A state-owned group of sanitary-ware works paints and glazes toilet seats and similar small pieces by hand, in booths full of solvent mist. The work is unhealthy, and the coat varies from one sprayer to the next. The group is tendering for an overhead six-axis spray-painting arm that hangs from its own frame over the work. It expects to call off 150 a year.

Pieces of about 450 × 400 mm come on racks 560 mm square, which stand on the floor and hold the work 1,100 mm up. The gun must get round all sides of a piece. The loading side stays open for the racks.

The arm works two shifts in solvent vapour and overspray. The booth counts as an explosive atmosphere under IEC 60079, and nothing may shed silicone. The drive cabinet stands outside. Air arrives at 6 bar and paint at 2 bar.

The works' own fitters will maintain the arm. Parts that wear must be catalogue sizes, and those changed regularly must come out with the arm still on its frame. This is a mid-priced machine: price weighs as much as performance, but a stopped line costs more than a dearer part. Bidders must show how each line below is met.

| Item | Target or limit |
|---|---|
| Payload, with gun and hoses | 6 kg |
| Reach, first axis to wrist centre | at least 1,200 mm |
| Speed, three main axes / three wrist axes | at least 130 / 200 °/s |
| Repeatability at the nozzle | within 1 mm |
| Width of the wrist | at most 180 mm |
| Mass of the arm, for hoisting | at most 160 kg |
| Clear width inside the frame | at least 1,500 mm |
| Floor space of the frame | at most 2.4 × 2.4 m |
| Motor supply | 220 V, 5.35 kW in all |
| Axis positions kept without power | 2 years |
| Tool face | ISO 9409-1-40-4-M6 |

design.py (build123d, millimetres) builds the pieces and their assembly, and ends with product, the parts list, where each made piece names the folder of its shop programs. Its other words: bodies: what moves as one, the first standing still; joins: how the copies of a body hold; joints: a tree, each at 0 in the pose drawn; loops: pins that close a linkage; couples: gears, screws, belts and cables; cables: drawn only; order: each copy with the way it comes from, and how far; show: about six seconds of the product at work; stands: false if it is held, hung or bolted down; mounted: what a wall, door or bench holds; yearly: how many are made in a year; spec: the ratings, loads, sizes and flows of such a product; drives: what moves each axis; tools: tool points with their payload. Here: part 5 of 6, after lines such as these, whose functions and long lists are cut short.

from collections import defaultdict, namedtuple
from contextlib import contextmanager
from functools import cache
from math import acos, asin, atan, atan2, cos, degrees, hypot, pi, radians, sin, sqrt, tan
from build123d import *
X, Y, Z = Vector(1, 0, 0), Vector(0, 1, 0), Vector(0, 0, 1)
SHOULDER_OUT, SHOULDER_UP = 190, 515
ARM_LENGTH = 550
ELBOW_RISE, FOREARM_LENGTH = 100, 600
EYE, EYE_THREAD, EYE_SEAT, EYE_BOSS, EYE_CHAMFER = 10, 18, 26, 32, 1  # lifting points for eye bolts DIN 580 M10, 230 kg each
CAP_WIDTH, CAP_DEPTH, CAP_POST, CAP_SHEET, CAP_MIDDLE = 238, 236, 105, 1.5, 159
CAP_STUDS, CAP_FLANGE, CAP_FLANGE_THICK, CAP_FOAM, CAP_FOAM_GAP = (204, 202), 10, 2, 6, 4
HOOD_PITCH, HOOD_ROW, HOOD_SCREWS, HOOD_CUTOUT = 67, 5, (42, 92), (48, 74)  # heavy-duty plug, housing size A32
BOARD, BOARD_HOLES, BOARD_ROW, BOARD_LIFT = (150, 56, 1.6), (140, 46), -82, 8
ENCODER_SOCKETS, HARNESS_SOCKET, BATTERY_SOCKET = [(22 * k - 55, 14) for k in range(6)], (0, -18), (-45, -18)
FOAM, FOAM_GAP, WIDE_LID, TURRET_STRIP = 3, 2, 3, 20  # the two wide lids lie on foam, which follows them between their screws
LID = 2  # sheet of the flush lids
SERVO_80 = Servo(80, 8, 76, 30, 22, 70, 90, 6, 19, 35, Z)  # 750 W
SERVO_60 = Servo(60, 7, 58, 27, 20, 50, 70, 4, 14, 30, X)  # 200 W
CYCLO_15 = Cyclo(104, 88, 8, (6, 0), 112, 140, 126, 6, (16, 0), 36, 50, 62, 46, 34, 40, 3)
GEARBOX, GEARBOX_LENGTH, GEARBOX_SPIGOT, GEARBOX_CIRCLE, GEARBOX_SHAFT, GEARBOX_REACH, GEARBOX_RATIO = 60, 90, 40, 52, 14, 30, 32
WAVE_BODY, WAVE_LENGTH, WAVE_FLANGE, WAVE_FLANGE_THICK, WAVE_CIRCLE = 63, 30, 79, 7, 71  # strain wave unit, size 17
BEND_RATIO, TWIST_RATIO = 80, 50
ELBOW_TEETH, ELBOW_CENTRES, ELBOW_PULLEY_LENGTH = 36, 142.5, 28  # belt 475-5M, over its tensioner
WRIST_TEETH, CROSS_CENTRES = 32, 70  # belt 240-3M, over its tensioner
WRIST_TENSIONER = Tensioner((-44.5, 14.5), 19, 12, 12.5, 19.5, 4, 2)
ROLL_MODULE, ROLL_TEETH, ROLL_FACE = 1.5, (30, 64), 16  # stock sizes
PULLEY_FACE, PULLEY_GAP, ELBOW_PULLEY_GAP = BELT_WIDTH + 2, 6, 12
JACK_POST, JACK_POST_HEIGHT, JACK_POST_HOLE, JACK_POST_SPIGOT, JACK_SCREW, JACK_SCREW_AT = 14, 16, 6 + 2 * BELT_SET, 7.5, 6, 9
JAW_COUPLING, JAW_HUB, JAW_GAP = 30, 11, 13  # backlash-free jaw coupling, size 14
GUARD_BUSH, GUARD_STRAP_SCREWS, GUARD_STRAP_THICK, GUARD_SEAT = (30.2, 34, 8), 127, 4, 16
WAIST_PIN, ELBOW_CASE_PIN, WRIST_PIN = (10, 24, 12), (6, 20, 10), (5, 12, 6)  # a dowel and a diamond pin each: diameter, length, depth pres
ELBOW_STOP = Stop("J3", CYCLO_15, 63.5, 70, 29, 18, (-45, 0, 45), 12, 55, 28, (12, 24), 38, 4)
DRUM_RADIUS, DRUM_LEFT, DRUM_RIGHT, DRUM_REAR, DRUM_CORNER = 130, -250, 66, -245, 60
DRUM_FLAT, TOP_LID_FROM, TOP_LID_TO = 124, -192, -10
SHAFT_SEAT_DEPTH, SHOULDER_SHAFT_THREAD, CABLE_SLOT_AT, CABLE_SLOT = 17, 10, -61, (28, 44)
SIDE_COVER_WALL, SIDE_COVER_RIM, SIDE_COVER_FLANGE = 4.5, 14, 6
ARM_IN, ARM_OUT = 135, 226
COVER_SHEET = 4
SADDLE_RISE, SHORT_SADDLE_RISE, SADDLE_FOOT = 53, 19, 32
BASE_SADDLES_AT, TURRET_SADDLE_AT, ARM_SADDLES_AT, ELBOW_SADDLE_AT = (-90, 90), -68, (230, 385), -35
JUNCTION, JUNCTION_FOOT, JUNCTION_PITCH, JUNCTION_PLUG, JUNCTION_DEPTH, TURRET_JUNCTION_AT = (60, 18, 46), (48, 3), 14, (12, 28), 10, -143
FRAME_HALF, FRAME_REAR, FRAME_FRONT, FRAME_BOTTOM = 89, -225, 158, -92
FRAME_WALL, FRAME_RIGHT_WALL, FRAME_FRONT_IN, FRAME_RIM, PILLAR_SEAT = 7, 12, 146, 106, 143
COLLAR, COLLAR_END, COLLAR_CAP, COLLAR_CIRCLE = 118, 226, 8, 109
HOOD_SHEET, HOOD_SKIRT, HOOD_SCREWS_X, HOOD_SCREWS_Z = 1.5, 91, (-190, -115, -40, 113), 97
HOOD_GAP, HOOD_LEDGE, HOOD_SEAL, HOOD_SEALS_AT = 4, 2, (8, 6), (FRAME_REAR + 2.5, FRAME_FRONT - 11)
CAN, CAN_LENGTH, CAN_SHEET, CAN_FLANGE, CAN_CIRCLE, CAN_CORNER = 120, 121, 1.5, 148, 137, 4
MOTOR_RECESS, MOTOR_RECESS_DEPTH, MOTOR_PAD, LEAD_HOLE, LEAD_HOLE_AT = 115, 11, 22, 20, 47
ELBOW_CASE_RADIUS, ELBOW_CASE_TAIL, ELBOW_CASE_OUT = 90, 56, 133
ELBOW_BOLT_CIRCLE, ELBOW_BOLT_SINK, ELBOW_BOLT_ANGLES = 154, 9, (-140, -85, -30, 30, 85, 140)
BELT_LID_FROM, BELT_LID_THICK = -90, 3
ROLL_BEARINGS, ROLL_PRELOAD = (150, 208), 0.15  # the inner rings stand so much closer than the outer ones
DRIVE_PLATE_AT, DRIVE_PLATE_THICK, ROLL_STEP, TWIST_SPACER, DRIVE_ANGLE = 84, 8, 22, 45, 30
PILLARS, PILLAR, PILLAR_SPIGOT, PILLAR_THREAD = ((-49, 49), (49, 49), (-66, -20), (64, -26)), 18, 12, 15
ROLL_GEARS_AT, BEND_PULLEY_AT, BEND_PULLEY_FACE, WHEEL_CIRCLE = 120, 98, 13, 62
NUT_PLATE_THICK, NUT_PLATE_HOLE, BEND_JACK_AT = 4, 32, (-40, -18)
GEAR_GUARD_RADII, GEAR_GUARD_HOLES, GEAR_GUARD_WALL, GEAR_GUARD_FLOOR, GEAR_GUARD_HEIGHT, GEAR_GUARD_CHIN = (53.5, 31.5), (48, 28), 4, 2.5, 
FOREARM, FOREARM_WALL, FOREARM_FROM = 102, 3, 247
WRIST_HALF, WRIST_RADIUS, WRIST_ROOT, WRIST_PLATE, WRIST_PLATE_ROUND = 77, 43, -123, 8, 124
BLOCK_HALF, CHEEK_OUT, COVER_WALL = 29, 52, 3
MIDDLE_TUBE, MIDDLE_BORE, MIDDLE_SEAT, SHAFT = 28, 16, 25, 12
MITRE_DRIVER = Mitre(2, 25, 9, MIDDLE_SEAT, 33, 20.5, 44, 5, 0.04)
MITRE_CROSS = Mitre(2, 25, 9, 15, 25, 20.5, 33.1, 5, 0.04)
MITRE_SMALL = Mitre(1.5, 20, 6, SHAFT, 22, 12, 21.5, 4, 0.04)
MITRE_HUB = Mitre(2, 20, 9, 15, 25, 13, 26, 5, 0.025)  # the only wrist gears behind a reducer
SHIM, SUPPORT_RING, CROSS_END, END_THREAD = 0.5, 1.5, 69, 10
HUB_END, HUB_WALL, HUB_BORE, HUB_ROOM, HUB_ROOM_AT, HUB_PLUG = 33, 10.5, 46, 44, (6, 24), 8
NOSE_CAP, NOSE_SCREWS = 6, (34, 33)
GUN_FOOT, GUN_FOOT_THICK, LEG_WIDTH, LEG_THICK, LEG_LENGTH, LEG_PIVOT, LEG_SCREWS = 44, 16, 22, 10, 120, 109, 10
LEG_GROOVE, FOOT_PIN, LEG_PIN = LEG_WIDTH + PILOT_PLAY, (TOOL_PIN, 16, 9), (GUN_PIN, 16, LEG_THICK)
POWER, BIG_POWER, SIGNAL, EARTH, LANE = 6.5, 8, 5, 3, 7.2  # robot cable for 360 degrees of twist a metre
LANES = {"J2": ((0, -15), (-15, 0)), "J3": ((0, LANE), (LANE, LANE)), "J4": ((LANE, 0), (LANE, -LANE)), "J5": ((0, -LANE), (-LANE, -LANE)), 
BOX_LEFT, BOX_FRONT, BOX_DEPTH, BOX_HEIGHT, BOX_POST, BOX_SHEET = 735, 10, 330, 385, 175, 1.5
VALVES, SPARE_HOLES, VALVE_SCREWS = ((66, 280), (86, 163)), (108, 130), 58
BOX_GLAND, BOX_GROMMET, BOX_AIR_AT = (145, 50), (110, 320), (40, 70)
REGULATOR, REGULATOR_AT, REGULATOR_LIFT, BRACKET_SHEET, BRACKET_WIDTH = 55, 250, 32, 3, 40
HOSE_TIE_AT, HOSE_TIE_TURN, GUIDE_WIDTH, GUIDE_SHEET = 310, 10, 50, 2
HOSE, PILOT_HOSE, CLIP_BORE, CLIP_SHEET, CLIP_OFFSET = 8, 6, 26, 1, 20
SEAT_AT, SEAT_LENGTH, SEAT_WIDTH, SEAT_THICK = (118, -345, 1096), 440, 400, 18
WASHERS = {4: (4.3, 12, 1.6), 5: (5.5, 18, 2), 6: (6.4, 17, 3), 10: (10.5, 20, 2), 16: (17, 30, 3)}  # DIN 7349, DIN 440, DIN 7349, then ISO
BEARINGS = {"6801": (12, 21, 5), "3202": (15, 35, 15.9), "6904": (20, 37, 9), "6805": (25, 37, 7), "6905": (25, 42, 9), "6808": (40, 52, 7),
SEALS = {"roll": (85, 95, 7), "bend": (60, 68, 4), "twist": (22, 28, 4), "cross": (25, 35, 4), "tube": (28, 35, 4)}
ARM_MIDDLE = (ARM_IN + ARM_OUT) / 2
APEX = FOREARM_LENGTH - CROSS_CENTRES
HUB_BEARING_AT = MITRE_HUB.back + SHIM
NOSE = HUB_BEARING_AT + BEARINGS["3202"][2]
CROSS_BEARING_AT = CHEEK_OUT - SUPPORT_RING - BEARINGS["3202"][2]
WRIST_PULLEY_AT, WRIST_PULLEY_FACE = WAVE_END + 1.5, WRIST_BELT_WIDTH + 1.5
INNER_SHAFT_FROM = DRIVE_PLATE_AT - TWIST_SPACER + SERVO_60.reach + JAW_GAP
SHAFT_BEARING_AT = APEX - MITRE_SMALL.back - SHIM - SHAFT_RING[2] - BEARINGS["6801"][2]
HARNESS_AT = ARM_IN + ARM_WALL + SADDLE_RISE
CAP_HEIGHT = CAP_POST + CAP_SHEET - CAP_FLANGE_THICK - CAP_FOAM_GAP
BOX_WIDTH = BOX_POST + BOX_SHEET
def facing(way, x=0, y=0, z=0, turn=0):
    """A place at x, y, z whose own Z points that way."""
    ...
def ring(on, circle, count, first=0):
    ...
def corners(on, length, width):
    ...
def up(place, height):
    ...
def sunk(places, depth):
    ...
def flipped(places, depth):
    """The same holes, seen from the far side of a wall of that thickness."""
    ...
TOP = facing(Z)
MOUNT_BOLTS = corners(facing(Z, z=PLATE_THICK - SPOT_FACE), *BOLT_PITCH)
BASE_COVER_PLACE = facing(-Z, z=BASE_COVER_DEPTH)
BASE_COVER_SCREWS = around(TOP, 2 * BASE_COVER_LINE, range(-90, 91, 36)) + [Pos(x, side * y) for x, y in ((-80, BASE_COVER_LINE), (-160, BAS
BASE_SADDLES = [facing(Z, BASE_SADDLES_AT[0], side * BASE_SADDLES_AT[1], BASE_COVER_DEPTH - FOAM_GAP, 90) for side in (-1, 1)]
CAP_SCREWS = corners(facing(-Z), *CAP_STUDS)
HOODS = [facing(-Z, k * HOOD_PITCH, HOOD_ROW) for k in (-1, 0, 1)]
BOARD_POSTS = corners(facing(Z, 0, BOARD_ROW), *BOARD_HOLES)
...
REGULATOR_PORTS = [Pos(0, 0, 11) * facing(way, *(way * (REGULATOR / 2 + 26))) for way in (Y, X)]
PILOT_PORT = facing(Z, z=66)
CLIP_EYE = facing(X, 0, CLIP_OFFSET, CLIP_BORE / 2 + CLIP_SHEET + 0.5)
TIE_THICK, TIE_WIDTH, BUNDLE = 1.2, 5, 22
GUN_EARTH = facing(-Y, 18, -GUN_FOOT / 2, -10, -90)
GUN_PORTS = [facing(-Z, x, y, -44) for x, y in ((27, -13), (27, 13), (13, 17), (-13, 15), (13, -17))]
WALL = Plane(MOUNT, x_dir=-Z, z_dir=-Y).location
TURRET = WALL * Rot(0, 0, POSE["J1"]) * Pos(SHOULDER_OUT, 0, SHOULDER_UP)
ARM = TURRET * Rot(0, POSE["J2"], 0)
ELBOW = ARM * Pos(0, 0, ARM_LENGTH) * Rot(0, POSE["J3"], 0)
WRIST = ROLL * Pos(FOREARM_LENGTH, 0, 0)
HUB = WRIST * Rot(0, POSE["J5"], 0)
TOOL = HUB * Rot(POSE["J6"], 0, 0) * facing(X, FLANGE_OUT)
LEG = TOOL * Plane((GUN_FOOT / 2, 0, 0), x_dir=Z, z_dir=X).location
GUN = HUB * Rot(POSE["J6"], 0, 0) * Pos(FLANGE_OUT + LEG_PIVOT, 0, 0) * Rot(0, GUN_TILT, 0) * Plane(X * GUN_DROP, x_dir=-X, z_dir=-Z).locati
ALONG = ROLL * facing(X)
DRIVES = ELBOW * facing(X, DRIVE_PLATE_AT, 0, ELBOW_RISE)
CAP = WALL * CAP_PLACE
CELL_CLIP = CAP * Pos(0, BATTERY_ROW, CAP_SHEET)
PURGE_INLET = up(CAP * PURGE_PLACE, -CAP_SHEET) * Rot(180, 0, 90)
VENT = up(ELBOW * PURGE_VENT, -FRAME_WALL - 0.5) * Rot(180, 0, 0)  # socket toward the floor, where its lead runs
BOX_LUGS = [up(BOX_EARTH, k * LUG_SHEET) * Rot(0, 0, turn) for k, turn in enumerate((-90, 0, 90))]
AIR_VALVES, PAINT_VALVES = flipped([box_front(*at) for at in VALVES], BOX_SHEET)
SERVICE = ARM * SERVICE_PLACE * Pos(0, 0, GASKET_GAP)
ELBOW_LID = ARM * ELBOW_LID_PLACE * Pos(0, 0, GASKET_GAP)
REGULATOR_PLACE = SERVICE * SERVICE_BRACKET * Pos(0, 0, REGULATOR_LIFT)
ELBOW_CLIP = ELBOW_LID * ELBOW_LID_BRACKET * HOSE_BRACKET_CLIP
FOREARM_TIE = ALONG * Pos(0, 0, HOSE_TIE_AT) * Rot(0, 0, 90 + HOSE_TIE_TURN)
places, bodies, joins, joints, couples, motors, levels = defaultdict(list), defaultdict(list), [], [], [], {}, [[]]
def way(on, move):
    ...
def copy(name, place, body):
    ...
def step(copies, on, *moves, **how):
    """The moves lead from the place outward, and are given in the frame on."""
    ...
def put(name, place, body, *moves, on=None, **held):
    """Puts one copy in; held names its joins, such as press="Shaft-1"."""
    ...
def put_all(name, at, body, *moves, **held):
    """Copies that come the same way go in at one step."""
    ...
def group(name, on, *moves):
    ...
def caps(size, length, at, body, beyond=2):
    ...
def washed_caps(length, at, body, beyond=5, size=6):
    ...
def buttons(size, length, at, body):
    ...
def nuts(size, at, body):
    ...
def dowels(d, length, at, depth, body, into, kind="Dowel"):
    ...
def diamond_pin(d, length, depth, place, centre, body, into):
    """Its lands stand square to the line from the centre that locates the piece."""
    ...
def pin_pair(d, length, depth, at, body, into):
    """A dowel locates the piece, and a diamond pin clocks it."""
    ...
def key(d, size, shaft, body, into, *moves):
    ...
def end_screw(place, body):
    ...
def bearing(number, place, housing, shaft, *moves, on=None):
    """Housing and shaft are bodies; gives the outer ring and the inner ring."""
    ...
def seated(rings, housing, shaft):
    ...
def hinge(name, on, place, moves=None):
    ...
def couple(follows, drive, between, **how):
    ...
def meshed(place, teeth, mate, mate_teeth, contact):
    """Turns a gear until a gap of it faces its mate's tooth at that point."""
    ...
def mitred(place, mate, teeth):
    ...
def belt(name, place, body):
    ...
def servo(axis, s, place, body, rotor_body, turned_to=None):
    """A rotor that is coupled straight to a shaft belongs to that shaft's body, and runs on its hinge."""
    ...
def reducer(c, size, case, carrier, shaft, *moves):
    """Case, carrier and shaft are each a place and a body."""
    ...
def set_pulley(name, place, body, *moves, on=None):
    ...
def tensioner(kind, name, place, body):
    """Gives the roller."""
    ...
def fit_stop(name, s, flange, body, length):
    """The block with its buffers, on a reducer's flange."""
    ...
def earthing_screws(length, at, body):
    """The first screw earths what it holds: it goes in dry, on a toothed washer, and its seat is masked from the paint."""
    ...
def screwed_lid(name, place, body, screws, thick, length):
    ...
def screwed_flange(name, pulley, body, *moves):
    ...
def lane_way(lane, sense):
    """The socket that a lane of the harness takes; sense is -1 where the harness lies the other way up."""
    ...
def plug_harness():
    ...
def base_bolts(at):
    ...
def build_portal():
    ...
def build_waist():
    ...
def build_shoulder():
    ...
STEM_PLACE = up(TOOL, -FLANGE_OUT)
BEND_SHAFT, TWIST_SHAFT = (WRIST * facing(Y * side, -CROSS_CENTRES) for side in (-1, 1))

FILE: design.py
BEND_DRIVER = mitred(WRIST * facing(-X, -CROSS_CENTRES), BEND_SHAFT, MITRE_DRIVER.teeth)
MIDDLE = up(BEND_DRIVER, APEX) * Rot(180, 0, 0)
TWIST_IDLER = mitred(HUB * facing(Y), STEM_PLACE, MITRE_HUB.teeth)
TWIST_DRIVER = mitred(WRIST * facing(-X, -CROSS_CENTRES), TWIST_SHAFT, MITRE_SMALL.teeth)
INNER = up(TWIST_DRIVER, APEX) * Rot(180, 0, 0)
ROLL_WHEEL = up(ALONG, ROLL_GEARS_AT)
ROLL_GEARBOX = DRIVES * Pos(ROLL_DRIVE + Z * ROLL_STEP)
ROLL_PINION = meshed(DRIVES * Pos(ROLL_DRIVE + Z * (ROLL_GEARS_AT - DRIVE_PLATE_AT)), ROLL_TEETH[0], ROLL_WHEEL, ROLL_TEETH[1], (DRIVES * Pos(ROLL_DRIVE / 2)).position)


def geared_shaft(place, body, mitre):
    """A cross shaft with its mitre gear and the ring that is chosen to set the gear's depth; gives shaft and gear."""
    name, gear, keys, packing = ("Bend shaft", "Bend mitre gear", BEND_KEYS, "Support ring") if mitre is MITRE_CROSS else ("Twist shaft", "Small mitre gear", TWIST_KEYS, "Shim")
    shaft = put(name, place, body)
    key(mitre.bore, keys[0], place, body, shaft)
    wheel = put(gear, place, body, Z * 60)
    put(packing, up(place, mitre.back), body, Z * 55)
    return shaft, wheel


@contextmanager
def cheek(side, name, ratio, output, place, mitre):
    """A cheek with its cross shaft, reducer and belt; gives the shaft's gear and the reducer's input and output. Output is a place and a body."""
    frame, body, fast = WRIST * facing(Y * side), f"{name} shaft", f"{name} input"
    with group(f"{name} cheek", frame, Z * 100):
        plate = put("Wrist cheek", frame, "forearm")
        put("Bend seal", up(frame, HUB_END) * Rot(180, 0, 0), "forearm", Z * 12, press=plate)
        rings = bearing("3202", up(place, CROSS_BEARING_AT), "forearm", body, -Z * 25)
        put("Cross seal", up(place, BLOCK_HALF), "forearm", -Z * 10, press=plate)
        with group(body, place, -Z * 45):
            shaft, gear = geared_shaft(place, body, mitre)
            seated(rings, plate, shaft if mitre is MITRE_CROSS else put("Shaft sleeve", place, body, Z * 50))
        put("Support ring", up(place, CHEEK_OUT - SUPPORT_RING), body, Z * 22)
        unit = [copy(f"Strain wave {ratio} {part}", *on) for part, on in (("case", (frame, "forearm")), ("input", (frame, fast)), ("output", output))]
        step(unit, frame, Z * 30)
        caps(4, 16, sunk(within(frame, WAVE_BOLTS), -CHEEK_OUT - WAVE_FLANGE_THICK), "forearm")
        yield gear, unit[1:]
    caps(5, 25, sunk(within(frame, CHEEK_BOLTS), 6 - CHEEK_OUT), "forearm")
    key(mitre.bore, (BEND_KEYS if mitre is MITRE_CROSS else TWIST_KEYS)[1], place, body, shaft)
    pulleys = [put(f"{name.title()} pulley", up(place, WRIST_PULLEY_AT), body, Z * 20)]
    end_screw(up(place, CROSS_END), body)
    pulleys.append(set_pulley("Reducer pulley", up(frame, WRIST_PULLEY_AT), fast, Z * 20))
    band = belt("Wrist belt", up(frame, WRIST_PULLEY_AT + WRIST_PULLEY_FACE / 2), "forearm")  # slack, over the pulley that has no flanges
    roller = tensioner("Wrist", name, frame * WRIST_ROLLER, "forearm")
    buttons(WRIST_TENSIONER.bolt, 30, [up(frame * WRIST_ROLLER_SCREW, WRIST_TENSIONER.high)], "forearm")
    hinge(body, "forearm", place)
    hinge(fast, "forearm", frame)
    couple(body, fast, pulleys, belt=band)
    couple(f"{name} roller", fast, [roller, pulleys[1]], belt=band, crossed=True)


def build_hub():
    """Gives the flange's gear."""
    hub = put("Wrist hub", HUB, "hub", Y * 70)
    caps(5, 12, sunk(within(HUB, HUB_BOLTS), 5.5), "hub", 60)
    nose = HUB * facing(X, NOSE)
    with group("flange", nose, Z * 35):
        flange = put("Tool flange", STEM_PLACE, "flange")
        with group("nose cap", nose, -Z * 45):
            cap = put("Nose cap", nose, "hub")
            put("Twist seal", up(nose, NOSE_CAP - SEALS["twist"][2]), "hub", Z * 8, press=cap)
        seated(bearing("3202", up(STEM_PLACE, HUB_BEARING_AT), "hub", "flange", -Z * 32), hub, flange)
        put("Hub shim", up(STEM_PLACE, MITRE_HUB.back), "flange", -Z * 16)
        key(MITRE_HUB.bore, HUB_KEY, STEM_PLACE, "flange", flange)
    for side, pair in ((-1, NOSE_BOLTS[:2]), (1, NOSE_BOLTS[2:])):
        put_all("Cap screw M3x12", sunk(within(nose, pair), -NOSE_CAP), "hub", Z * 14, X * side * 30)
    gear = put("Hub mitre gear", STEM_PLACE, "flange", -X * 19.5, Y * 60, on=HUB, press=flange)
    end = STEM_PLACE * facing(-Z, z=MITRE_HUB.web)
    put("Washer M5", end, "flange", -X * 10, Y * 50, on=HUB)
    put("Button screw M5x10", up(end, WASHERS[5][2]), "flange", -X * 14, Y * 50, on=HUB)
    put(f"Set screw M{HUB_PLUG}x6", up(HUB * HUB_PLUG_PLACE, -0.5), "hub", Z * 8)
    return gear


def build_stub():
    """Gives its gear."""
    with group("twist stub", TWIST_IDLER, -Z * 10):  # the bearing is pressed on at the bench, so that no force goes through the reducer
        stub = put("Twist stub", TWIST_IDLER, "twist idler")
        seated(bearing("6808", up(TWIST_IDLER, HUB_END - BEARINGS["6808"][2]), "hub", "twist idler", -Z * 25), "Wrist hub-1", stub)
    buttons(5, 10, sunk(within(TWIST_IDLER, WAVE_OUTPUT_BOLTS), STUB_SINK - STUB_FLANGE), "twist output")
    put("Hub shim", up(TWIST_IDLER, MITRE_HUB.back), "twist idler", -Z * 16)
    key(MITRE_HUB.bore, HUB_KEY, TWIST_IDLER, "twist idler", stub)
    gear = put("Hub mitre gear", TWIST_IDLER, "twist idler", -Z * 16)
    end_screw(TWIST_IDLER * facing(-Z, z=MITRE_HUB.web), "twist idler")
    return gear

def build_forearm():
    spindle = put("Forearm spindle", ALONG, "forearm")
    tube = put("Forearm tube", ALONG, "forearm", Z * 20, weld=spindle)
    plate = put("Wrist plate", WRIST * WRIST_PLATE_PLACE, "forearm", Z * 20, weld=tube)
    pin_pair(*WRIST_PIN, flipped(within(WRIST, ROOT_PINS), 0), "forearm", plate)
    put("Tube seal", WRIST * facing(-X, WRIST_ROOT - 2), "forearm", -Z * 10, press=plate)
    with group("wrist block", WRIST, X * 400):
        wrist_block = put("Wrist block", WRIST, "forearm")
        with group("middle tube", MIDDLE, -Z * 40):
            middle = put("Middle tube", MIDDLE, "middle tube")
            seated(bearing("6905", up(MIDDLE, FOREARM_LENGTH + WRIST_ROOT), "forearm", "middle tube", Z * 35), wrist_block, middle)
            key(MIDDLE_SEAT, MIDDLE_KEYS[1], MIDDLE, "middle tube", middle)
            locating = bearing("6801", up(MIDDLE, SHAFT_BEARING_AT), "middle tube", "inner shaft", Z * 12)
            put("Snap ring", up(MIDDLE, SNAP_GROOVE_AT), "middle tube", Z * 6)
        bend_driver = put("Bend driver gear", BEND_DRIVER, "middle tube", X * 23, Y * 65, on=WRIST)
        put("Set screw M4x4", BEND_DRIVER * MITRE_SCREW, "middle tube", Z * 25)
        inner = put("Inner shaft", INNER, "inner shaft", -Z * 430)
        seated(locating, middle, inner)
        put("Shaft ring", up(INNER, SNAP_GROOVE_AT), "inner shaft", X * 15, Y * 55, on=WRIST)
        put("Shim", up(TWIST_DRIVER, MITRE_SMALL.back), "inner shaft", X * 12, Y * 55, on=WRIST)
        key(SHAFT, SMALL_KEY, TWIST_DRIVER, "inner shaft", inner, X * 3, -Z * 12, X * 35)
        twist_driver = put("Small mitre gear", TWIST_DRIVER, "inner shaft", X * 12, Y * 55, on=WRIST)
        end = TWIST_DRIVER * facing(-Z, z=MITRE_SMALL.web)
        put("Washer M5", end, "inner shaft", X * 8, Y * 55, on=WRIST)
        put("Button screw M5x10", up(end, WASHERS[5][2]), "inner shaft", X * 14, Y * 55, on=WRIST)
        put("Set screw M5x5", up(WRIST * NOSE_PLUG, -0.2), "forearm", Z * 8)
        put("Grease nipple", WRIST * GREASE_PORTS[0], "forearm", Z * 10)
        put("Set screw M6x6", WRIST * GREASE_PORTS[1], "forearm", Z * 10)
        put("Bush", up(MIDDLE, BEND_PULLEY_AT) * Rot(180, 0, 0), "middle tube", Z * 35, press=middle)
        key(SHAFT, INNER_SEATS[0], INNER, "inner shaft", inner)
    caps(5, 30, sunk(within(WRIST, ROOT_BOLTS), -23), "forearm")
    for side in (-1, 1):
        pin_pair(*WRIST_PIN, within(WRIST * facing(Y * side, y=side * BLOCK_HALF), CHEEK_PINS), "forearm", wrist_block)
    with cheek(-1, "bend", BEND_RATIO, (HUB * facing(-Y), "hub"), BEND_SHAFT, MITRE_CROSS) as (bend_gear, bend_unit):
        flange_gear = build_hub()
    with cheek(1, "twist", TWIST_RATIO, (TWIST_IDLER, "twist output"), TWIST_SHAFT, MITRE_SMALL) as (twist_gear, twist_unit):
        stub_gear = build_stub()
    for side in (-1, 1):
        frame = WRIST * facing(Y * side)
        put("Wrist cover", frame, "forearm", Z * 30)
        caps(3, 30, sunk(within(frame, COVER_BOLTS), -WRIST_HALF), "forearm")
    hinge("J5", "forearm", WRIST * facing(Y), "hub")
    hinge("J6", "hub", TOOL, "flange")
    hinge("twist idler", "hub", TWIST_IDLER)
    hinge("twist output", "forearm", TWIST_IDLER)
    hinge("middle tube", "forearm", BEND_DRIVER)
    hinge("inner shaft", "forearm", INNER)
    couple("bend input", "J5", bend_unit, ratio=BEND_RATIO, unit=True)
    couple("middle tube", "bend shaft", [bend_driver, bend_gear], ratio=-1)
    couple("twist idler", "J6", [stub_gear, flange_gear], ratio=-1)
    couple("twist input", "twist output", twist_unit, ratio=-TWIST_RATIO, unit=True)
    couple("inner shaft", "twist shaft", [twist_driver, twist_gear], ratio=1)


def build_wrist_drives():
    """Gives the roll pinion, the bend motor's pulley and its belt."""
    put("Drive plate", DRIVES, "elbow")
    feet = [DRIVES * Pos(y, z, DRIVE_PLATE_THICK) for y, z in PILLARS]
    put_all("Pillar", feet, "elbow", Z * 10)
    caps(6, 16, flipped(feet, DRIVE_PLATE_THICK), "elbow")
    # bend
    motor = DRIVES * Pos(BEND_DRIVE) * Rot(0, 0, -90)
    shaft = motor * Rot(0, 0, 180)
    servo("J5", SERVO_60, motor, "elbow", "bend rotor", shaft)
    put("Nut plate", up(motor, DRIVE_PLATE_THICK), "elbow", Z * 30)
    caps(SERVO_60.bolt, 20, within(motor, motor_screws(SERVO_60)), "elbow")  # snug only, until the jack screw has tightened the belt
    put("Jack post", DRIVES * BEND_JACK, "elbow", Z * 10, glue="Drive plate-1")
    pulley = set_pulley("Bend motor pulley", up(shaft, BEND_PULLEY_AT - DRIVE_PLATE_AT), "bend rotor", Z * 30)
    band = belt("Bend belt", up(DRIVES, BEND_PULLEY_AT + BEND_PULLEY_FACE / 2 - DRIVE_PLATE_AT) * Rot(0, 0, 90 - DRIVE_ANGLE), "elbow")  # it goes in slack with the plate, onto the tube's pulley, which has no flanges
    # roll
    with group("roll gearmotor", ROLL_GEARBOX, -Z * 90):
        motor, output = up(ROLL_GEARBOX, -GEARBOX_LENGTH) * Rot(0, 0, -90), up(ROLL_PINION, DRIVE_PLATE_AT + ROLL_STEP - ROLL_GEARS_AT)
        gearbox = [copy(f"Gearbox {GEARBOX_RATIO} {part}", *on) for part, *on in (("case", ROLL_GEARBOX, "elbow"), ("input", up(motor, GEARBOX_LENGTH), "roll rotor"), ("output", output, "roll pinion"))]
        step(gearbox, ROLL_GEARBOX)
        joins.append([gearbox[1], servo("J4", SERVO_60, motor, "elbow", "roll rotor"), "clamp"])
        caps(SERVO_60.bolt, 16, within(motor, motor_screws(SERVO_60)), "elbow")
    guard = up(DRIVES, ROLL_STEP + DRIVE_PLATE_THICK)
    put("Roll gear guard", guard, "elbow", Z * 50)
    buttons(5, 20, sunk(within(ROLL_GEARBOX, GEARBOX_SCREWS), -DRIVE_PLATE_THICK - GEAR_GUARD_FLOOR), "elbow")
    put("Grease nipple", guard * NIPPLE_PLACE, "elbow", Z * 10)
    pinion = put("Roll pinion", ROLL_PINION, "roll pinion", Z * 30)
    end_screw(up(ROLL_PINION, ROLL_FACE + 0.5), "roll pinion")
    hinge("roll pinion", "elbow", ROLL_GEARBOX)
    couple("roll rotor", "roll pinion", gearbox[1:], ratio=GEARBOX_RATIO, unit=True)
    # twist
    spacer, shaft = up(DRIVES, -TWIST_SPACER), up(INNER, DRIVE_PLATE_AT - TWIST_SPACER)
    put("Motor spacer", spacer, "elbow", -Z * 10)
    motor = spacer * Rot(0, 0, 180)
    with group("twist motor", motor, -Z * 50):
        rotor, half = servo("J6", SERVO_60, motor, "elbow", "inner shaft", shaft), up(shaft, SERVO_60.reach - JAW_HUB)
        put("Twist coupling", half, "inner shaft", Z * 15, clamp=rotor)
        put("Coupling spider", half, "inner shaft", Z * 15)
    caps(SERVO_60.bolt, 60, within(motor, motor_screws(SERVO_60)), "elbow")
    return pinion, pulley, band


def build_elbow():
    frame = put("Elbow frame", ELBOW, "elbow")
    put("Short saddle", ELBOW * ELBOW_SADDLE, "elbow", -Y * 20, Z * 260, on=ELBOW, glue=frame)
    rear = up(ALONG, ROLL_BEARINGS[0])
    rings = [[copy("Bearing 6816 outer", rear, "elbow"), copy("Bearing 6816 inner", up(rear, ROLL_PRELOAD), "forearm")]]
    step(rings[0], rear, Z * 80)
    for name, body, lift in (("Bearing spacer", "elbow", 0), ("Spindle shim", "forearm", ROLL_PRELOAD), ("Spindle spacer", "forearm", ROLL_PRELOAD + SHIM)):
        put(name, up(ALONG, ROLL_BEARINGS[1] - ROLL_SPACER + lift), body, Z * 70)
    rings.append(bearing("6816", up(ALONG, ROLL_BEARINGS[1]), "elbow", "forearm", Z * 22))
    put("Collar shim", up(ALONG, ROLL_BEARINGS[1] + BEARINGS["6816"][2]), "elbow", Z * 12)
    collar = ELBOW * COLLAR_FACE
    cap = put("Collar cap", collar, "elbow", Z * 12)
    put("Roll seal", up(collar, COLLAR_CAP - SEALS["roll"][2]), "elbow", Z * 10, press=cap)
    caps(4, 12, sunk(within(collar, COLLAR_SCREWS), 4.5 - COLLAR_CAP), "elbow")
    with group("forearm", ALONG, Z * 170):
        build_forearm()
    for pair in rings:
        seated(pair, frame, "Forearm spindle-1")
    roll_hub = put("Roll hub", ROLL_WHEEL, "forearm", -X * 85, Z * 150, on=ELBOW)
    wheel = put("Roll wheel", ROLL_WHEEL, "forearm", -X * 85, Z * 150, on=ELBOW)
    caps(5, 35, sunk(within(ROLL_WHEEL, ROLL_WHEEL_BOLTS), 6), "forearm", 60)
    seated(bearing("6805", ROLL_WHEEL, "forearm", "middle tube", -X * 60, Z * 120, on=ELBOW), roll_hub, "Middle tube-1")
    key(MIDDLE_SEAT, MIDDLE_KEYS[0], MIDDLE, "middle tube", "Middle tube-1")
    tube_pulley = set_pulley("Tube pulley", up(MIDDLE, BEND_PULLEY_AT + BEND_PULLEY_FACE) * Rot(180, 0, 0), "middle tube", -X * 50, Z * 130, on=ELBOW)
    put("Coupling hub", up(INNER, INNER_SHAFT_FROM + JAW_HUB) * Rot(180, 0, 0), "inner shaft", -X * 15, Z * 130, on=ELBOW, clamp="Inner shaft-1")
    with group("wrist drives", ELBOW, -X * 72, Z * 210):
        pinion, motor_pulley, band = build_wrist_drives()
    for seat in sunk(within(ELBOW, PILLAR_FACES), PILLAR_SEAT + 4 - FRAME_FRONT):
        washed_caps(16, [seat], "elbow", 90)
    put(f"Set screw M{JACK_SCREW}x25", DRIVES * facing(Y, BEND_JACK_AT[0], BEND_DRIVE.Y + SERVO_60.frame / 2 + 25, -JACK_SCREW_AT), "elbow", Z * 100)  # jacks the bend motor, from above
    hinge("J4", "elbow", ALONG, "forearm")
    couple("roll pinion", "J4", [pinion, wheel], ratio=-ROLL_TEETH[1] / ROLL_TEETH[0])
    couple("bend rotor", "middle tube", [motor_pulley, tube_pulley], belt=band)
    # the elbow's own drive
    motor = ELBOW * ELBOW_MOTOR
    rotor = servo("J3", SERVO_80, motor, "elbow", "elbow rotor")
    caps(SERVO_80.bolt, 16, within(motor, motor_screws(SERVO_80)), "elbow")
    jack = up(motor, SERVO_80.reach + 1)
    put("Elbow coupling", up(jack, -20), "elbow rotor", Y * 24, -X * 40, Z * 210, on=ELBOW, clamp=[rotor, "Jack shaft-1"])
    shaft = put("Jack shaft", jack, "elbow rotor", Z * 140)
    seated(bearing("6904", up(jack, FRAME_HALF - BEARINGS["6904"][2] - JACK_FROM), "elbow", "elbow rotor", Z * 40), frame, shaft)
    key(BEARINGS["6904"][0], JACK_KEY, jack, "elbow rotor", shaft)
    jack_pulley = set_pulley("Jack pulley", up(jack, JACK_PULLEY_AT - JACK_FROM), "elbow rotor", Z * 30)
    put("Guard bush", ELBOW * facing(Y, y=ELBOW_GUARD_FROM), "elbow", Z * 20, press=frame)
    pin_pair(*ELBOW_CASE_PIN, within(ELBOW, ELBOW_DOWELS), "elbow", frame)
    teeth = ELBOW * facing(Y, y=JACK_PULLEY_AT)
    roller = tensioner("Elbow", "elbow", ELBOW * ELBOW_ROLLER, "elbow")  # it stands back until the belt is on, and is then set from inside the frame
    inside = flipped([ELBOW * ELBOW_ROLLER], FRAME_RIGHT_WALL)[0]
    put("Washer M6", inside, "elbow", -Y * 5, Z * 180, on=ELBOW)
    put("Cap screw M6x25", up(inside, WASHERS[6][2]), "elbow", -Y * 27, Z * 180, on=ELBOW)
    turning, fixed = ELBOW * ELBOW_REDUCER * Rot(180, 0, 0), ARM * Pos(0, 0, ARM_LENGTH) * ELBOW_REDUCER * Rot(180, 0, 180)
    with group("elbow reducer", ELBOW, Y * 110):
        belt_case, s = put("Elbow belt case", ELBOW, "elbow"), ELBOW_STOP
        dowels(s.pin, s.pin_length, [ELBOW * ELBOW_PIN], s.pin_length - s.pin_out, "elbow", belt_case, "Stop pin")
        with group("reducer with its stop", fixed, -Z * 40):
            case, _, hollow = reducer(CYCLO_15, 15, (fixed, "upper arm"), (turning, "elbow"), (turning, "elbow input"))
            fit_stop("Elbow", s, up(fixed, -CYCLO_15.flange_from), "upper arm", 30)
        caps(8, 25, sunk(within(turning, on_cyclo(CYCLO_15, "carrier")), -10), "elbow")
        pulley = put("Elbow pulley", teeth, "elbow input", -Z * 45)
        caps(CYCLO_15.shaft_bolt, 35, ring(teeth * facing(-Z), CYCLO_15.shaft_circle, 4, 45), "elbow input")
    caps(6, 45, sunk(within(ELBOW, ELBOW_BOLTS), FRAME_HALF + ELBOW_BOLT_SINK - ELBOW_CASE_OUT), "elbow")
    # The belt goes in slack through the lid's opening, under the reducer's pulley and up round it, then down over the jack pulley.
    # It is changed the same way, once the harness is unplugged in the upper arm and drawn into the frame, and the guard tube is out
    band = belt("Elbow belt", up(teeth, PULLEY_FACE / 2) * Rot(180, 0, 0), "elbow")
    screwed_flange("Jack pulley flange", up(jack, JACK_PULLEY_AT - JACK_FROM), "elbow rotor", Z * 25)
    put("Elbow belt lid", ELBOW * BELT_LID_PLACE, "elbow", Z * 20)
    put_all("Countersunk screw M3x10", sunk(within(ELBOW * BELT_LID_PLACE, BELT_LID_SCREWS), -BELT_LID_THICK), "elbow", Z * 12)
    hinge("J3", "upper arm", teeth, "elbow")
    hinge("elbow input", "elbow", teeth)
    couple("elbow input", "J3", [hollow, case], ratio=-116, unit=True)
    couple("elbow rotor", "elbow input", [jack_pulley, pulley], belt=band)
    couple("elbow roller", "elbow input", [roller, pulley], belt=band, crossed=True)


def fit_elbow_guard():
    seat, lift = ARM * GUARD_STRAP_SEAT, WASHERS[4][2]
    put_all("Washer M4", within(seat, GUARD_STRAP_HOLES), "upper arm", Z * 40)  # they hold the strap clear of the reducer's input
    with group("elbow guard", seat, Z * 160):
        strap = put("Guard strap", up(seat, lift), "upper arm")
        put("Elbow guard", ARM * facing(Y, 0, ELBOW_GUARD_FROM, ARM_LENGTH), "upper arm", -Z * 10, glue=strap)
    caps(4, 16, sunk(within(seat, GUARD_STRAP_HOLES), -lift - GUARD_STRAP_THICK), "upper arm")


def gasket(name, place, body):
    put(name, place, body, Z * 20)


def close_covers():
    """Covers that have no gasket, the hood's skirts and the wrist's cheeks are bedded on flange sealant; the hood's seals and the butted ends of the gasket strip are set in fluoroelastomer cement."""
    put("Purge vent", VENT, "elbow", X * 12, Z * 170, on=ELBOW)
    put_all("Hood seal", [ELBOW * facing(X, x, 0, ELBOW_RISE) for x in HOOD_SEALS_AT], "elbow", Y * 100, glue="Elbow frame-1")
    put("Elbow hood", ELBOW, "elbow", Z * 110)
    for side in (0, 1):
        earthing_screws(8, sunk(within(ELBOW, HOOD_SCREWS_AT[side::2]), -HOOD_SHEET), "elbow")
    put("Motor can", ELBOW * CAN_PLACE, "elbow", Z * 130)
    earthing_screws(8, sunk(within(ELBOW * CAN_PLACE, CAN_SCREWS), -CAN_SHEET), "elbow")
    gasket("Elbow gasket", ARM * ELBOW_LID_PLACE, "upper arm")
    screwed_lid("Elbow lid", ELBOW_LID, "upper arm", ELBOW_LID_SCREWS, COVER_SHEET, 12)
    gasket("Service gasket", ARM * SERVICE_PLACE, "upper arm")
    screwed_lid("Service plate", SERVICE, "upper arm", SERVICE_HOLES, COVER_SHEET, 12)
    screwed_lid("Shoulder lid", ARM * SHOULDER_LID_PLACE, "upper arm", SHOULDER_LID_SCREWS, LID, 10)
    put("Shoulder belt cover", TURRET * SIDE_COVER_PLACE, "turret", Z * 40)
    caps(5, 16, sunk(within(TURRET * SIDE_COVER_PLACE, SIDE_COVER_SCREWS), -SIDE_COVER_FLANGE), "turret")
    gasket("Turret gasket", up(TURRET, DRUM_FLAT), "turret")
    screwed_lid("Turret lid", up(TURRET, DRUM_FLAT + FOAM_GAP), "turret", sunk(TOP_SCREWS, DRUM_FLAT), WIDE_LID, 12)
    under = WALL * BASE_COVER_PLACE
    gasket("Base gasket", under, "frame")
    with group("base cover", under, Z * 90):
        cover = put("Base cover", up(under, FOAM_GAP), "frame")
        put_all("Harness saddle", within(WALL, BASE_SADDLES), "frame", Z * 10, glue=cover)
    buttons(4, 12, sunk(within(under, BASE_COVER_SCREWS), -FOAM_GAP - WIDE_LID), "frame")


def earth_lug(place, body):
    put("Earth lug", place, body, Z * 10)
    buttons(5, 8, [up(place, LUG_SHEET)], body)


def build_cap():
    studs = within(CAP, CAP_SCREWS)
    put_all("Cap post", sunk(studs, CAP_SHEET + CAP_POST), "frame", Z * 10)
    put("Cap gasket", up(CAP, CAP_SHEET + CAP_POST) * Rot(180, 0, 0), "frame", Z * 120, glue="Base-1")
    for stud in BASE_EARTHS:
        earth_lug(WALL * stud, "frame")
    with group("connector cap", CAP, -Z * 120):
        cap = put("Connector cap", CAP, "frame")
        put("Cap flange", up(CAP, CAP_HEIGHT), "frame", Z * 10, weld=cap)  # TIG, all round
        buttons(5, 10, flipped([CAP * CAP_EARTH], CAP_SHEET), "frame")
        put("Earth lug", CAP * CAP_EARTH, "frame", Z * 15)
        nuts(5, [up(CAP * CAP_EARTH, LUG_SHEET)], "frame")
        posts = within(CAP, BOARD_POSTS)
        put_all("Stand-off", posts, "frame", -Z * 10, press=cap)
        put_all("Plug socket", within(CAP, HOODS), "frame", Z * 25)
        screws = [screw for hood in within(CAP, HOODS) for screw in corners(hood, *HOOD_SCREWS)]
        buttons(4, 10, sunk(screws, -PLUG_FLANGE), "frame")
        nuts(4, flipped(screws, CAP_SHEET), "frame")
        put("Encoder board", CAP * Pos(0, BOARD_ROW, BOARD_LIFT), "frame", Z * 60, Y * CAP_FLANGE, Z * 50)
        buttons(3, 6, sunk(posts, -BOARD_LIFT - BOARD[2]), "frame")
        clip = put("Cell clip", CELL_CLIP, "frame", Z * 110)
        put("Lithium cell", CELL_CLIP * CELL_PLACE, "frame", Z * 110, on=CELL_CLIP, snap=clip)
        buttons(4, 8, within(CAP, BATTERY_HOLES), "frame")
        nuts(4, flipped(within(CAP, BATTERY_HOLES), CAP_SHEET + 2), "frame")
        put("Purge inlet", PURGE_INLET, "frame", Y * 40, Z * 90, on=CAP)
        nuts(14, [CAP * PURGE_PLACE], "frame")
    buttons(5, 10, studs, "frame")


def build_valve_box():
    with group("valve box", TOP, Z * 50):
        put("Valve box", BOX_PLACE, "frame")
        put("Air valves", AIR_VALVES, "frame", Z * 20, X * 200)
        with group("paint valves", PAINT_VALVES, Z * 20, X * 200):
            put("Paint valves", PAINT_VALVES, "frame")
            earth_lug(PAINT_VALVES * PAINT_EARTH, "frame")
        for at in VALVES:
            buttons(4, 8, corners(box_front(*at), VALVE_SCREWS, VALVE_SCREWS), "frame")
        buttons(5, 10, flipped([BOX_EARTH], BOX_SHEET), "frame")
        for lug in BOX_LUGS:
            put("Earth lug", lug, "frame", Z * 15)
        nuts(5, [up(BOX_EARTH, len(BOX_LUGS) * LUG_SHEET)], "frame")
        for place in AIR_REGULATORS:
            put("Air regulator", place, "frame", Z * 20, X * 200)
        buttons(4, 8, sunk(AIR_REGULATOR_BOLTS, -BOX_SHEET), "frame")
        put("Terminal box", TERMINALS, "frame", Z * 180)
        buttons(4, 8, sunk(within(TERMINALS, TERMINAL_BOX_HOLES), -BOX_SHEET), "frame")
        for hole in BOX_GLANDS:
            put("Gland", hole, "frame", Z * 20)
            nuts(20, flipped([hole], BOX_SHEET), "frame")
        step([copy("Grommet", BOX_HOSE_HOLE, "frame")], BOX_HOSE_HOLE, Z * 10)
        put_all("Box post", flipped(within(BOX_PLACE, BOX_STUDS), BOX_SHEET), "frame", Z * 180)
        buttons(5, 10, within(BOX_PLACE, BOX_STUDS), "frame")
    buttons(4, 6, sunk(BOX_FEET, -BOX_SHEET), "frame")
    put("Valve box door", up(BOX_PLACE, BOX_WIDTH), "frame", Z * 20)
    buttons(5, 10, flipped(within(BOX_PLACE, BOX_STUDS), BOX_WIDTH + BOX_SHEET), "frame")


def fit_paint_gear():
    with group("gun foot", TOOL, Z * 12):
        foot = put("Gun foot", TOOL, "flange")
        diamond_pin(*FOOT_PIN, *flipped([TOOL * TOOL_PIN_PLACE], 0), TOOL, "flange", foot)
    caps(6, 16, sunk(within(TOOL, TOOL_BOLTS), 6 - GUN_FOOT_THICK), "flange")
    leg = put("Gun leg", LEG, "flange", Z * 20)
    caps(5, 20, sunk(within(LEG, LEG_BOLTS), -LEG_THICK), "flange")
    pin_pair(*LEG_PIN, flipped(within(LEG, LEG_PINS), 0), "flange", leg)
    step([copy(name, GUN, "flange") for name in ("Gun body", "Air cap", "Needle knob")], LEG, -Z * 60)
    earth_lug(GUN * GUN_EARTH, "flange")
    caps(8, 20, [LEG * Pos(LEG_PIVOT, 0, LEG_THICK)], "flange")
    bracket = SERVICE * SERVICE_BRACKET
    with group("regulator", bracket, Z * 30):
        put("Regulator bracket", bracket, "upper arm")
        put("Paint regulator", REGULATOR_PLACE, "upper arm", Z * 20)
        buttons(4, 8, within(bracket, REGULATOR_SCREWS), "upper arm")
    buttons(4, 8, sunk(within(bracket, REGULATOR_FOOT_SCREWS), -BRACKET_SHEET), "upper arm")
    bracket = ELBOW_LID * ELBOW_LID_BRACKET
    put("Hose bracket", bracket, "upper arm", Z * 20)
    buttons(4, 8, sunk(within(bracket, HOSE_BRACKET_SCREWS), -BRACKET_SHEET), "upper arm")
    for clip, length in ((ARM * SHOULDER_CLIP, 8), (ELBOW_CLIP, 10)):
        put("Hose clip", clip, "upper arm", Z * 10)
        buttons(5, length, [up(clip, CLIP_SHEET)], "upper arm")
    nuts(5, flipped([ELBOW_CLIP], BRACKET_SHEET), "upper arm")
    guide = put("Hose guide", FOREARM_TIE * Plane((FOREARM / 2, 0, 0), x_dir=Z, z_dir=X).location, "forearm", Z * 20)
    tie = copy("Forearm tie", FOREARM_TIE, "forearm")
    step([tie], FOREARM_TIE, in_place="tied")
    joins.extend([tie, other, "tie"] for other in ("Forearm tube-1", guide))


build_portal()

with group("arm", WALL, Z * 60):
    build_waist()
    build_shoulder()
    with group("elbow", ARM, -Y * 70):
        build_elbow()
    caps(6, 25, within(ARM, ELBOW_LEDGE_BOLTS), "upper arm")
    fit_elbow_guard()
    plug_harness()
    close_covers()
    build_cap()
base_bolts(within(WALL, MOUNT_BOLTS))
for eyes, body in ((within(TURRET, TURRET_EYES), "turret"), ([ARM * ARM_EYE], "upper arm")):  # the arm is hoisted level on three eye bolts; plugs then take their places
    put_all(f"Set screw M{EYE}x12", eyes, body, Z * 14)
put_all("Plug hood", within(CAP, HOODS), "frame", Z * 20)
build_valve_box()
fit_paint_gear()
put("Seat", Pos(SEAT_AT) * Pos(30, 0, 0), "frame", Z * 20, rests=put("Work rack", Pos(SEAT_AT[0] + 30, SEAT_AT[1]), "frame", -Y * 600))


# ======== Cables and hoses ========

EARTH_COLOUR = "#9ab51e rubber"
*BOARD_PLUGS, HARNESS_PLUG, BATTERY_PLUG = (facing(Z, x, BOARD_ROW + y, BOARD_LIFT + BOARD[2] + 6) for x, y in (*ENCODER_SOCKETS, HARNESS_SOCKET, BATTERY_SOCKET))
cables = []


def along(body, on, *points):
    return [(body, (on * Pos(point)).position) for point in points]


def lead(body, plug, length):
    return along(body, plug, (0, 0, 0), (0, 0, length))


def cable(d, finish, stations):
    cables.append({"d": d, "finish": finish, "through": [[body, list(point), list(heading)] for body, point, heading in stations]})


def laid(d, finish, run):
    """A cable that runs straight from corner to corner, and bends at 3.25 diameters."""
    points, radius = [point for _, point in run], 3.25 * d
    stations = [(*run[0], (points[1] - points[0]).normalized())]
    for (body, here), before, after in zip(run[1:], points, points[2:]):
        a, b = (here - before).normalized(), (after - here).normalized()
        half = radians(a.get_angle(b)) / 2
        stations += [(body, here - a * radius * tan(half), a), (body, here + b * radius * tan(half), b)] if half > 0.05 else [(body, here, (a + b).normalized())]
    cable(d, finish, [*stations, (*run[-1], (points[-1] - points[-2]).normalized())])


def draped(run):
    """Stations of something that hangs in a smooth curve through those points."""
    points = [point for _, point in run]
    legs = [after - before for before, after in zip(points, points[1:])]
    return [(*stop, (a / a.length**2 + b / b.length**2).normalized()) for stop, a, b in zip(run, legs[:1] + legs, legs + legs[-1:])]


def strand(stations, radius, angle):
    """One hose of a bundle."""
    side, out = Z, []
    for body, point, heading in stations:
        side = (side - heading * side.dot(heading)).normalized()
        out.append((body, point + side.rotate(Axis((0, 0, 0), heading), angle) * radius, heading))
    return out


def port(body, place, sense):
    return [(body, place.position, way(place, Z * sense))]


def terminal(hood, row):
    return CAP * HOODS[hood] * facing(-Z, 0, 20 * row, -PLUG_INSERT)


def harness_runs(use, which, plug):
    """From the base's window to that plug, in the power bundle (0) or the signal bundle (1): one run from each junction to the next."""
    side = 2 * which - 1
    if use == "J1":
        x, y, _ = (WALL.inverse() * plug).position
        return [along("frame", WALL, (-225, side * 68, 102), (x, side * 68, 102), (x, side * 68, 22), (x, y, 22)) + along("frame", plug, (0, 0, 0))]
    u, w = lane = LANES[use][which]
    a, b = {"J2": (0, 0), "purge": (LANE, 0)}.get(use, lane)
    x, y, z = (BASE_SADDLES[which] * Pos(b, 0, SADDLE_RISE + a)).position
    waist = along("frame", WALL, (-225, side * 72 + b, 160 + a), (x - 45, y, z), (x + 35, y, z), (u, -w, 120))
    waist += along("turret", TURRET, (u - SHOULDER_OUT, -w, WAIST_GUARD_FROM - SHOULDER_UP), (u - SHOULDER_OUT, -w, -110))
    if use == "J2":
        return [waist + along("turret", TURRET, (u - SHOULDER_OUT, -w, 35 * which - 70)) + lead("turret", plug, 45)[::-1]]
    (first_plug, first_socket), (second_plug, second_socket) = ((up(on, JUNCTION_PLUG[1]), on * facing(-Z, z=JUNCTION_DEPTH - JUNCTION[1])) for on in (TURRET * TURRET_JUNCTION * lane_way(lane, 1), ARM * ARM_JUNCTION * lane_way(lane, -1)))
    waist += along("turret", TURRET, (u - SHOULDER_OUT, -w, -55 - u)) + along("turret", TURRET * TURRET_SADDLE, (-u, 35 - u, SADDLE_RISE + w), (-u, -11, SADDLE_RISE + w)) + lead("turret", first_plug, 8)[::-1]
    slot, turn = CABLE_SLOT_AT - u, DRUM_LEFT - 47 - u
    shoulder = lead("turret", first_socket, 26 - w) + along("turret", TURRET, (slot, w - 205, w), (slot, turn, w), (u, turn, w), (u, DRUM_LEFT + 20, w)) + along("upper arm", ARM, (u, ARM_IN, w))
    if use == "earth":
        return [waist, shoulder + along("upper arm", ARM, (u, ARM_MIDDLE, w)) + along("upper arm", plug, (0, 23, 14), (0, 0, 14), (0, 0, 0))]
    shoulder += along("upper arm", ARM, (u, HARNESS_AT - w, w), (u, HARNESS_AT - w, ARM_SADDLES_AT[0] + 14)) + lead("upper arm", second_socket, 10)[::-1]
    elbow = lead("upper arm", second_plug, 10) + along("upper arm", ARM, *((u, HARNESS_AT - w, ARM_SADDLES_AT[1] + beyond) for beyond in (-14, 14)))
    elbow += along("upper arm", ARM, (u, 206 - w, 440), (u, 206 - w, 476), (u, 215.5 - w, 506), (u, 215.5 - w, ARM_LENGTH + 1 - w), (u, 175, ARM_LENGTH + 1 - w))
    x, y, z = (ELBOW.inverse() * plug).position
    wall, floor = FRAME_HALF - FRAME_RIGHT_WALL - SHORT_SADDLE_RISE - w, u - 64
    elbow += along("elbow", ELBOW, (u, 100, w), (u, wall, w), (u, wall, floor))
    out = y - 29 + 7 * which
    elbow += along("elbow", ELBOW, *{"J3": [(x, wall, z)], "J6": [(x, out, floor), (x, out, z)], "purge": [(x, y, floor + 6)]}.get(use, [(x, y, floor)]))
    return [waist, shoulder, elbow + along("elbow", plug, (0, 0, 0))]


def harness(d, finish, start, use, which, plug):
    first, *others = harness_runs(use, which, plug)
    for run in (start + first, *others):
        laid(d, finish, run)


for k, axis in enumerate(motors := dict(sorted(motors.items()))):
    harness(BIG_POWER if k < 2 else POWER, "orange rubber", lead("frame", terminal(k // 3, k % 3 - 1), 25), axis, 0, motors[axis][1][0])
    harness(SIGNAL, "green rubber", lead("frame", CAP * BOARD_PLUGS[k], 25), axis, 1, motors[axis][1][1])
laid(BIG_POWER, "grey rubber", lead("frame", terminal(2, 0), 50) + lead("frame", CAP * HARNESS_PLUG, 52)[::-1])
for side, colour in ((-1, "red"), (1, "black")):
    laid(1.5, f"{colour} rubber", lead("frame", CELL_CLIP * facing(Z, side * (CRADLE_LENGTH / 2 - 2), 0, CRADLE_HEIGHT), 49) + lead("frame", CAP * BATTERY_PLUG * Pos(side * 1.25, 0), 58)[::-1])
harness(SIGNAL, "grey rubber", lead("frame", terminal(2, -1), 25), "purge", 1, VENT * VENT_SOCKET)
laid(HOSE, "black plastic", along("elbow", ELBOW, (-ELBOW_CENTRES, 15 - FRAME_HALF - CAN_LENGTH, LEAD_HOLE_AT), (-ELBOW_CENTRES, 0, LEAD_HOLE_AT)) + along("elbow", VENT * VENT_PORT, (0, 0, 0)))  # picks the air up at the far end of the motor can
SUPPLY_LUG, ARM_LUG, CAP_LUG = (WALL * stud * LUG_MOUTH for stud in BASE_EARTHS)
laid(EARTH, EARTH_COLOUR, lead("frame", terminal(0, 1.5), 30) + lead("frame", SUPPLY_LUG, 12)[::-1])
laid(EARTH, EARTH_COLOUR, lead("frame", CAP * CAP_EARTH * LUG_MOUTH, 14) + along("frame", CAP * CAP_EARTH, (30, 0, 70), (30, -130, 70)) + lead("frame", CAP_LUG, 12)[::-1])
harness(EARTH, EARTH_COLOUR, lead("frame", ARM_LUG, 40), "earth", 0, ARM * ARM_EARTH * LUG_MOUTH)

# the trailing cables and the purge air from the cabinet; the valves' cable, their air and their paint
TRAIL = ((130, 250, 2432), (215, 340, 2390), (312, 420, 2285), (406, 490, 2151), (541, 570, 1984), (722, 610, 1763), (880, 620, 1400), (900, 620, 700), (900, 620, 200))
for k, hood in enumerate(HOODS):
    trail = along("frame", Pos(22 * (k - 1), 0, -14 * (k - 1)), *TRAIL)
    cable(20, "black rubber", port("frame", CAP * hood * PLUG_ENTRY, 1) + draped(trail)[k > 1 :])
cable(HOSE, "black plastic", port("frame", up(PURGE_INLET, -12), -1) + draped(along("frame", Pos(0, 20, 0), (150, 340, 2310), *TRAIL[2:])))
GLAND_MOUTH = up(box_front(*BOX_GLAND), 25)
laid(12, "black rubber", lead("frame", TERMINALS * TERMINAL_INLET, 42) + lead("frame", up(GLAND_MOUTH, -80), 130) + along("frame", GLAND_MOUTH, (0, -1700, 50)))
PAINT_GLAND, AIR_GLAND, *REGULATOR_GLANDS, EARTH_GLAND = within(TERMINALS, TERMINAL_OUTLETS)
laid(SIGNAL, "black rubber", lead("frame", PAINT_GLAND, 45) + along("frame", PAINT_VALVES * VALVE_SOCKET, (0, -22, 95), (0, 0, 50), (0, 0, 0)))
laid(SIGNAL, "black rubber", lead("frame", AIR_GLAND, 80) + along("frame", AIR_VALVES * VALVE_SOCKET, (0, 0, 100), (0, 0, 0)))
for gland, place in zip(REGULATOR_GLANDS, AIR_REGULATORS[::-1]):
    laid(SIGNAL, "black rubber", lead("frame", gland, 45) + lead("frame", place * AIR_REGULATOR_SOCKET, 35)[::-1])
FEED_LUG, VALVE_LUG, GUN_LUG = (lug * LUG_MOUTH for lug in BOX_LUGS)
laid(EARTH, EARTH_COLOUR, lead("frame", EARTH_GLAND, 25) + lead("frame", FEED_LUG, 25)[::-1])
laid(EARTH, EARTH_COLOUR, lead("frame", VALVE_LUG, 40) + lead("frame", PAINT_VALVES * PAINT_EARTH * LUG_MOUTH, 26)[::-1])
for k, (inlet, hole) in enumerate(zip(PAINT_INLETS, BOX_PAINT_HOLES)):  # from the pump and back
    cable(12, "black plastic", port("frame", PAINT_VALVES * inlet, 1) + port("frame", up(hole, 28), 1) + draped(along("frame", Pos(20 * k, 0, 0), (815, 400, 1939), (860, 500, 1850), (930, 530, 1500), (940, 530, 900), (940, 530, 200)))[1:])
cable(12, "blue plastic", port("frame", AIR_VALVES * AIR_INLET, 1) + port("frame", up(BOX_AIR_HOLE, 28), 1) + draped(along("frame", TOP, (775, 80, 2213), (715, 110, 2272), (640, 170, 2240), (622, 260, 2137), (700, 420, 1960), (890, 470, 1700), (950, 470, 1400), (960, 470, 800), (960, 470, 200)))[1:])

# the gun's hoses: paint, paint return, atomising air, fan air, trigger air; and the regulator's pilot air. The gun's earth lead runs among them
SHOULDER_EYE, ELBOW_EYE = ARM * SHOULDER_CLIP * CLIP_EYE, ELBOW_CLIP * CLIP_EYE
TIE_EYE = FOREARM_TIE * Pos(FOREARM / 2 + GUIDE_SHEET + BUNDLE / 2, 0, 0)
LOOP = lead("frame", up(BOX_HOSE_HOLE, -10), 30) + along("frame", TOP, (650, 60, 2066), (532, -20, 1939), (414, -70, 1830), (331, -100, 1710), (288, -120, 1576), (295, -140, 1461), (361, -160, 1380), (453, -180, 1368))
LOOP += along("upper arm", TOP, (522, -200, 1427), (533, -215, 1519), (462, -230, 1635), (380, -228, 1710)) + lead("upper arm", up(SHOULDER_EYE, 10), -20)
ARM_RUN = along("upper arm", ARM, (96, 262, 110), (70, 262, 231), (22, 288, 340), (-20, 275, 460)) + lead("upper arm", up(ELBOW_EYE, 10), -20)
FOREARM_RUN = along("elbow", ELBOW, (-30, 200, 150), (63, 110, 222), (160, 45, 231)) + along("forearm", ELBOW, (245, -12, 188)) + along("forearm", TIE_EYE, (2, 0, -20), (1, 0, 0), (25, 0, 48)) + along("forearm", ELBOW, (405, -76, 135), (450, -86, 88), (500, -104, 64))
GUN_RUN = along("forearm", TOP, (-56, -410, 1394), (-130, -450, 1345)) + along("flange", TOP, (-205, -495, 1302), (-240, -545, 1274), (-170, -575, 1252))
BUNDLE_RUN = draped(LOOP + ARM_RUN + FOREARM_RUN + GUN_RUN)
HOSE_TIES = (3, 6, 10, 11, 12, -5, -4, -3)  # the stations of that run which bear a tie
OUTLETS = within(PAINT_VALVES, PAINT_PORTS) + within(AIR_VALVES, AIR_PORTS)
for k, place in zip((2, 3, 5), AIR_REGULATORS):  # atomising, fan and pilot air each pass a regulator; the trigger takes line pressure
    cable(HOSE, "blue plastic", port("frame", OUTLETS[k], 1) + port("frame", place * AIR_REGULATOR_IN, -1))
    OUTLETS[k] = place * AIR_REGULATOR_OUT
cable(EARTH, EARTH_COLOUR, port("frame", GUN_LUG, 1) + draped(along("frame", GUN_LUG, (0, 0, 0)) + along("frame", BOX_EARTH, (0, 60, 50), (0, 100, 170)) + LOOP[:1])[1:-1] + strand(BUNDLE_RUN, (BUNDLE - EARTH) / 2, 36) + port("flange", GUN * GUN_EARTH * LUG_MOUTH, -1))
for k, colour in enumerate(("grey", "white", "blue", "red", "yellow")):
    hose = port("frame", OUTLETS[k], 1) + strand(BUNDLE_RUN, (BUNDLE - HOSE) / 2, 72 * k) + port("flange", GUN * GUN_PORTS[k], -1)
    if colour == "grey":
        inlet, outlet = (REGULATOR_PLACE * place for place in REGULATOR_PORTS)
        cable(HOSE, "grey plastic", hose[: len(LOOP) + 1] + port("upper arm", inlet, -1))
        hose = port("upper arm", outlet, 1) + hose[len(LOOP) + 4 :]
    cable(HOSE, f"{colour} plastic", hose)
cable(PILOT_HOSE, "#2fa37a plastic", port("frame", OUTLETS[-1], 1) + BUNDLE_RUN[: len(LOOP)] + draped(along("upper arm", ARM, (108, 245, 0), (70, 285, 90), (25, 345, 180), (0, 365, 235)) + along("upper arm", REGULATOR_PLACE * PILOT_PORT, (0, 0, 0)))[1:-1] + port("upper arm", REGULATOR_PLACE * PILOT_PORT, -1))
for body, point, heading in (BUNDLE_RUN[k] for k in HOSE_TIES):
    step([copy("Hose tie", Plane(point, z_dir=heading).location, body)], TOP, in_place="tied")


if __name__ == "__main__":
    assembly = Compound(children=[
        *[place * make_foot() for place in places["Foot"]],  # Foot
        *[place * make_post() for place in places["Post"]],  # Post
        *[place * make_rail() for place in places["Rail"]],  # Rail
        *[place * make_beam() for place in places["Beam"]],  # Beam
        *[place * make_bracket_pad() for place in places["Bracket pad"]],  # Bracket pad
        *[place * make_bracket_upright() for place in places["Bracket upright"]],  # Bracket upright
        *[place * make_bracket_gusset() for place in places["Bracket gusset"]],  # Bracket gusset
        *[place * make_base() for place in places["Base"]],  # Base
        *[place * make_motor_plate() for place in places["Motor plate"]],  # Motor plate
        *[place * make_waist_guard() for place in places["Waist guard"]],  # Waist guard
        *[place * make_turret() for place in places["Turret"]],  # Turret
        *[place * make_waist_belt_case() for place in places["Waist belt case"]],  # Waist belt case
        *[place * make_main_pulley() for place in places["Main pulley"]],  # Main pulley
        *[place * make_waist_hatch() for place in places["Waist hatch"]],  # Waist hatch
        *[place * make_shoulder_shaft() for place in places["Shoulder shaft"]],  # Shoulder shaft
        *[place * make_upper_arm() for place in places["Upper arm"]],  # Upper arm
        *[place * make_shoulder_guard() for place in places["Shoulder guard"]],  # Shoulder guard
        *[place * make_elbow_frame() for place in places["Elbow frame"]],  # Elbow frame
        *[place * make_bearing_spacer() for place in places["Bearing spacer"]],  # Bearing spacer
        *[place * make_spindle_spacer() for place in places["Spindle spacer"]],  # Spindle spacer
        *[place * make_collar_cap() for place in places["Collar cap"]],  # Collar cap
        *[place * make_forearm_spindle() for place in places["Forearm spindle"]],  # Forearm spindle
        *[place * make_forearm_tube() for place in places["Forearm tube"]],  # Forearm tube
        *[place * make_wrist_plate() for place in places["Wrist plate"]],  # Wrist plate
        *[place * make_wrist_block() for place in places["Wrist block"]],  # Wrist block
        *[place * make_middle_tube() for place in places["Middle tube"]],  # Middle tube
        *[place * make_inner_shaft() for place in places["Inner shaft"]],  # Inner shaft
        *[place * make_wrist_cheek() for place in places["Wrist cheek"]],  # Wrist cheek
        *[place * make_bend_shaft() for place in places["Bend shaft"]],  # Bend shaft
        *[place * make_wrist_hub() for place in places["Wrist hub"]],  # Wrist hub
        *[place * make_tool_flange() for place in places["Tool flange"]],  # Tool flange
        *[place * make_nose_cap() for place in places["Nose cap"]],  # Nose cap
        *[place * make_twist_shaft() for place in places["Twist shaft"]],  # Twist shaft
        *[place * make_shaft_sleeve() for place in places["Shaft sleeve"]],  # Shaft sleeve
        *[place * make_wrist_cover() for place in places["Wrist cover"]],  # Wrist cover
        *[place * make_roll_wheel() for place in places["Roll wheel"]],  # Roll wheel
        *[place * make_roll_hub() for place in places["Roll hub"]],  # Roll hub
        *[place * make_drive_plate() for place in places["Drive plate"]],  # Drive plate
        *[place * make_pillar() for place in places["Pillar"]],  # Pillar
        *[place * make_roll_pinion() for place in places["Roll pinion"]],  # Roll pinion
        *[place * make_jack_shaft() for place in places["Jack shaft"]],  # Jack shaft
        *[place * make_elbow_guard() for place in places["Elbow guard"]],  # Elbow guard
        *[place * make_elbow_belt_case() for place in places["Elbow belt case"]],  # Elbow belt case
        *[place * make_elbow_pulley() for place in places["Elbow pulley"]],  # Elbow pulley
        *[place * make_elbow_hood() for place in places["Elbow hood"]],  # Elbow hood
        *[place * make_motor_can() for place in places["Motor can"]],  # Motor can
        *[place * make_elbow_gasket() for place in places["Elbow gasket"]],  # Elbow gasket
        *[place * make_elbow_lid() for place in places["Elbow lid"]],  # Elbow lid
        *[place * make_service_gasket() for place in places["Service gasket"]],  # Service gasket
        *[place * make_service_plate() for place in places["Service plate"]],  # Service plate
        *[place * make_shoulder_lid() for place in places["Shoulder lid"]],  # Shoulder lid
        *[place * make_shoulder_belt_cover() for place in places["Shoulder belt cover"]],  # Shoulder belt cover
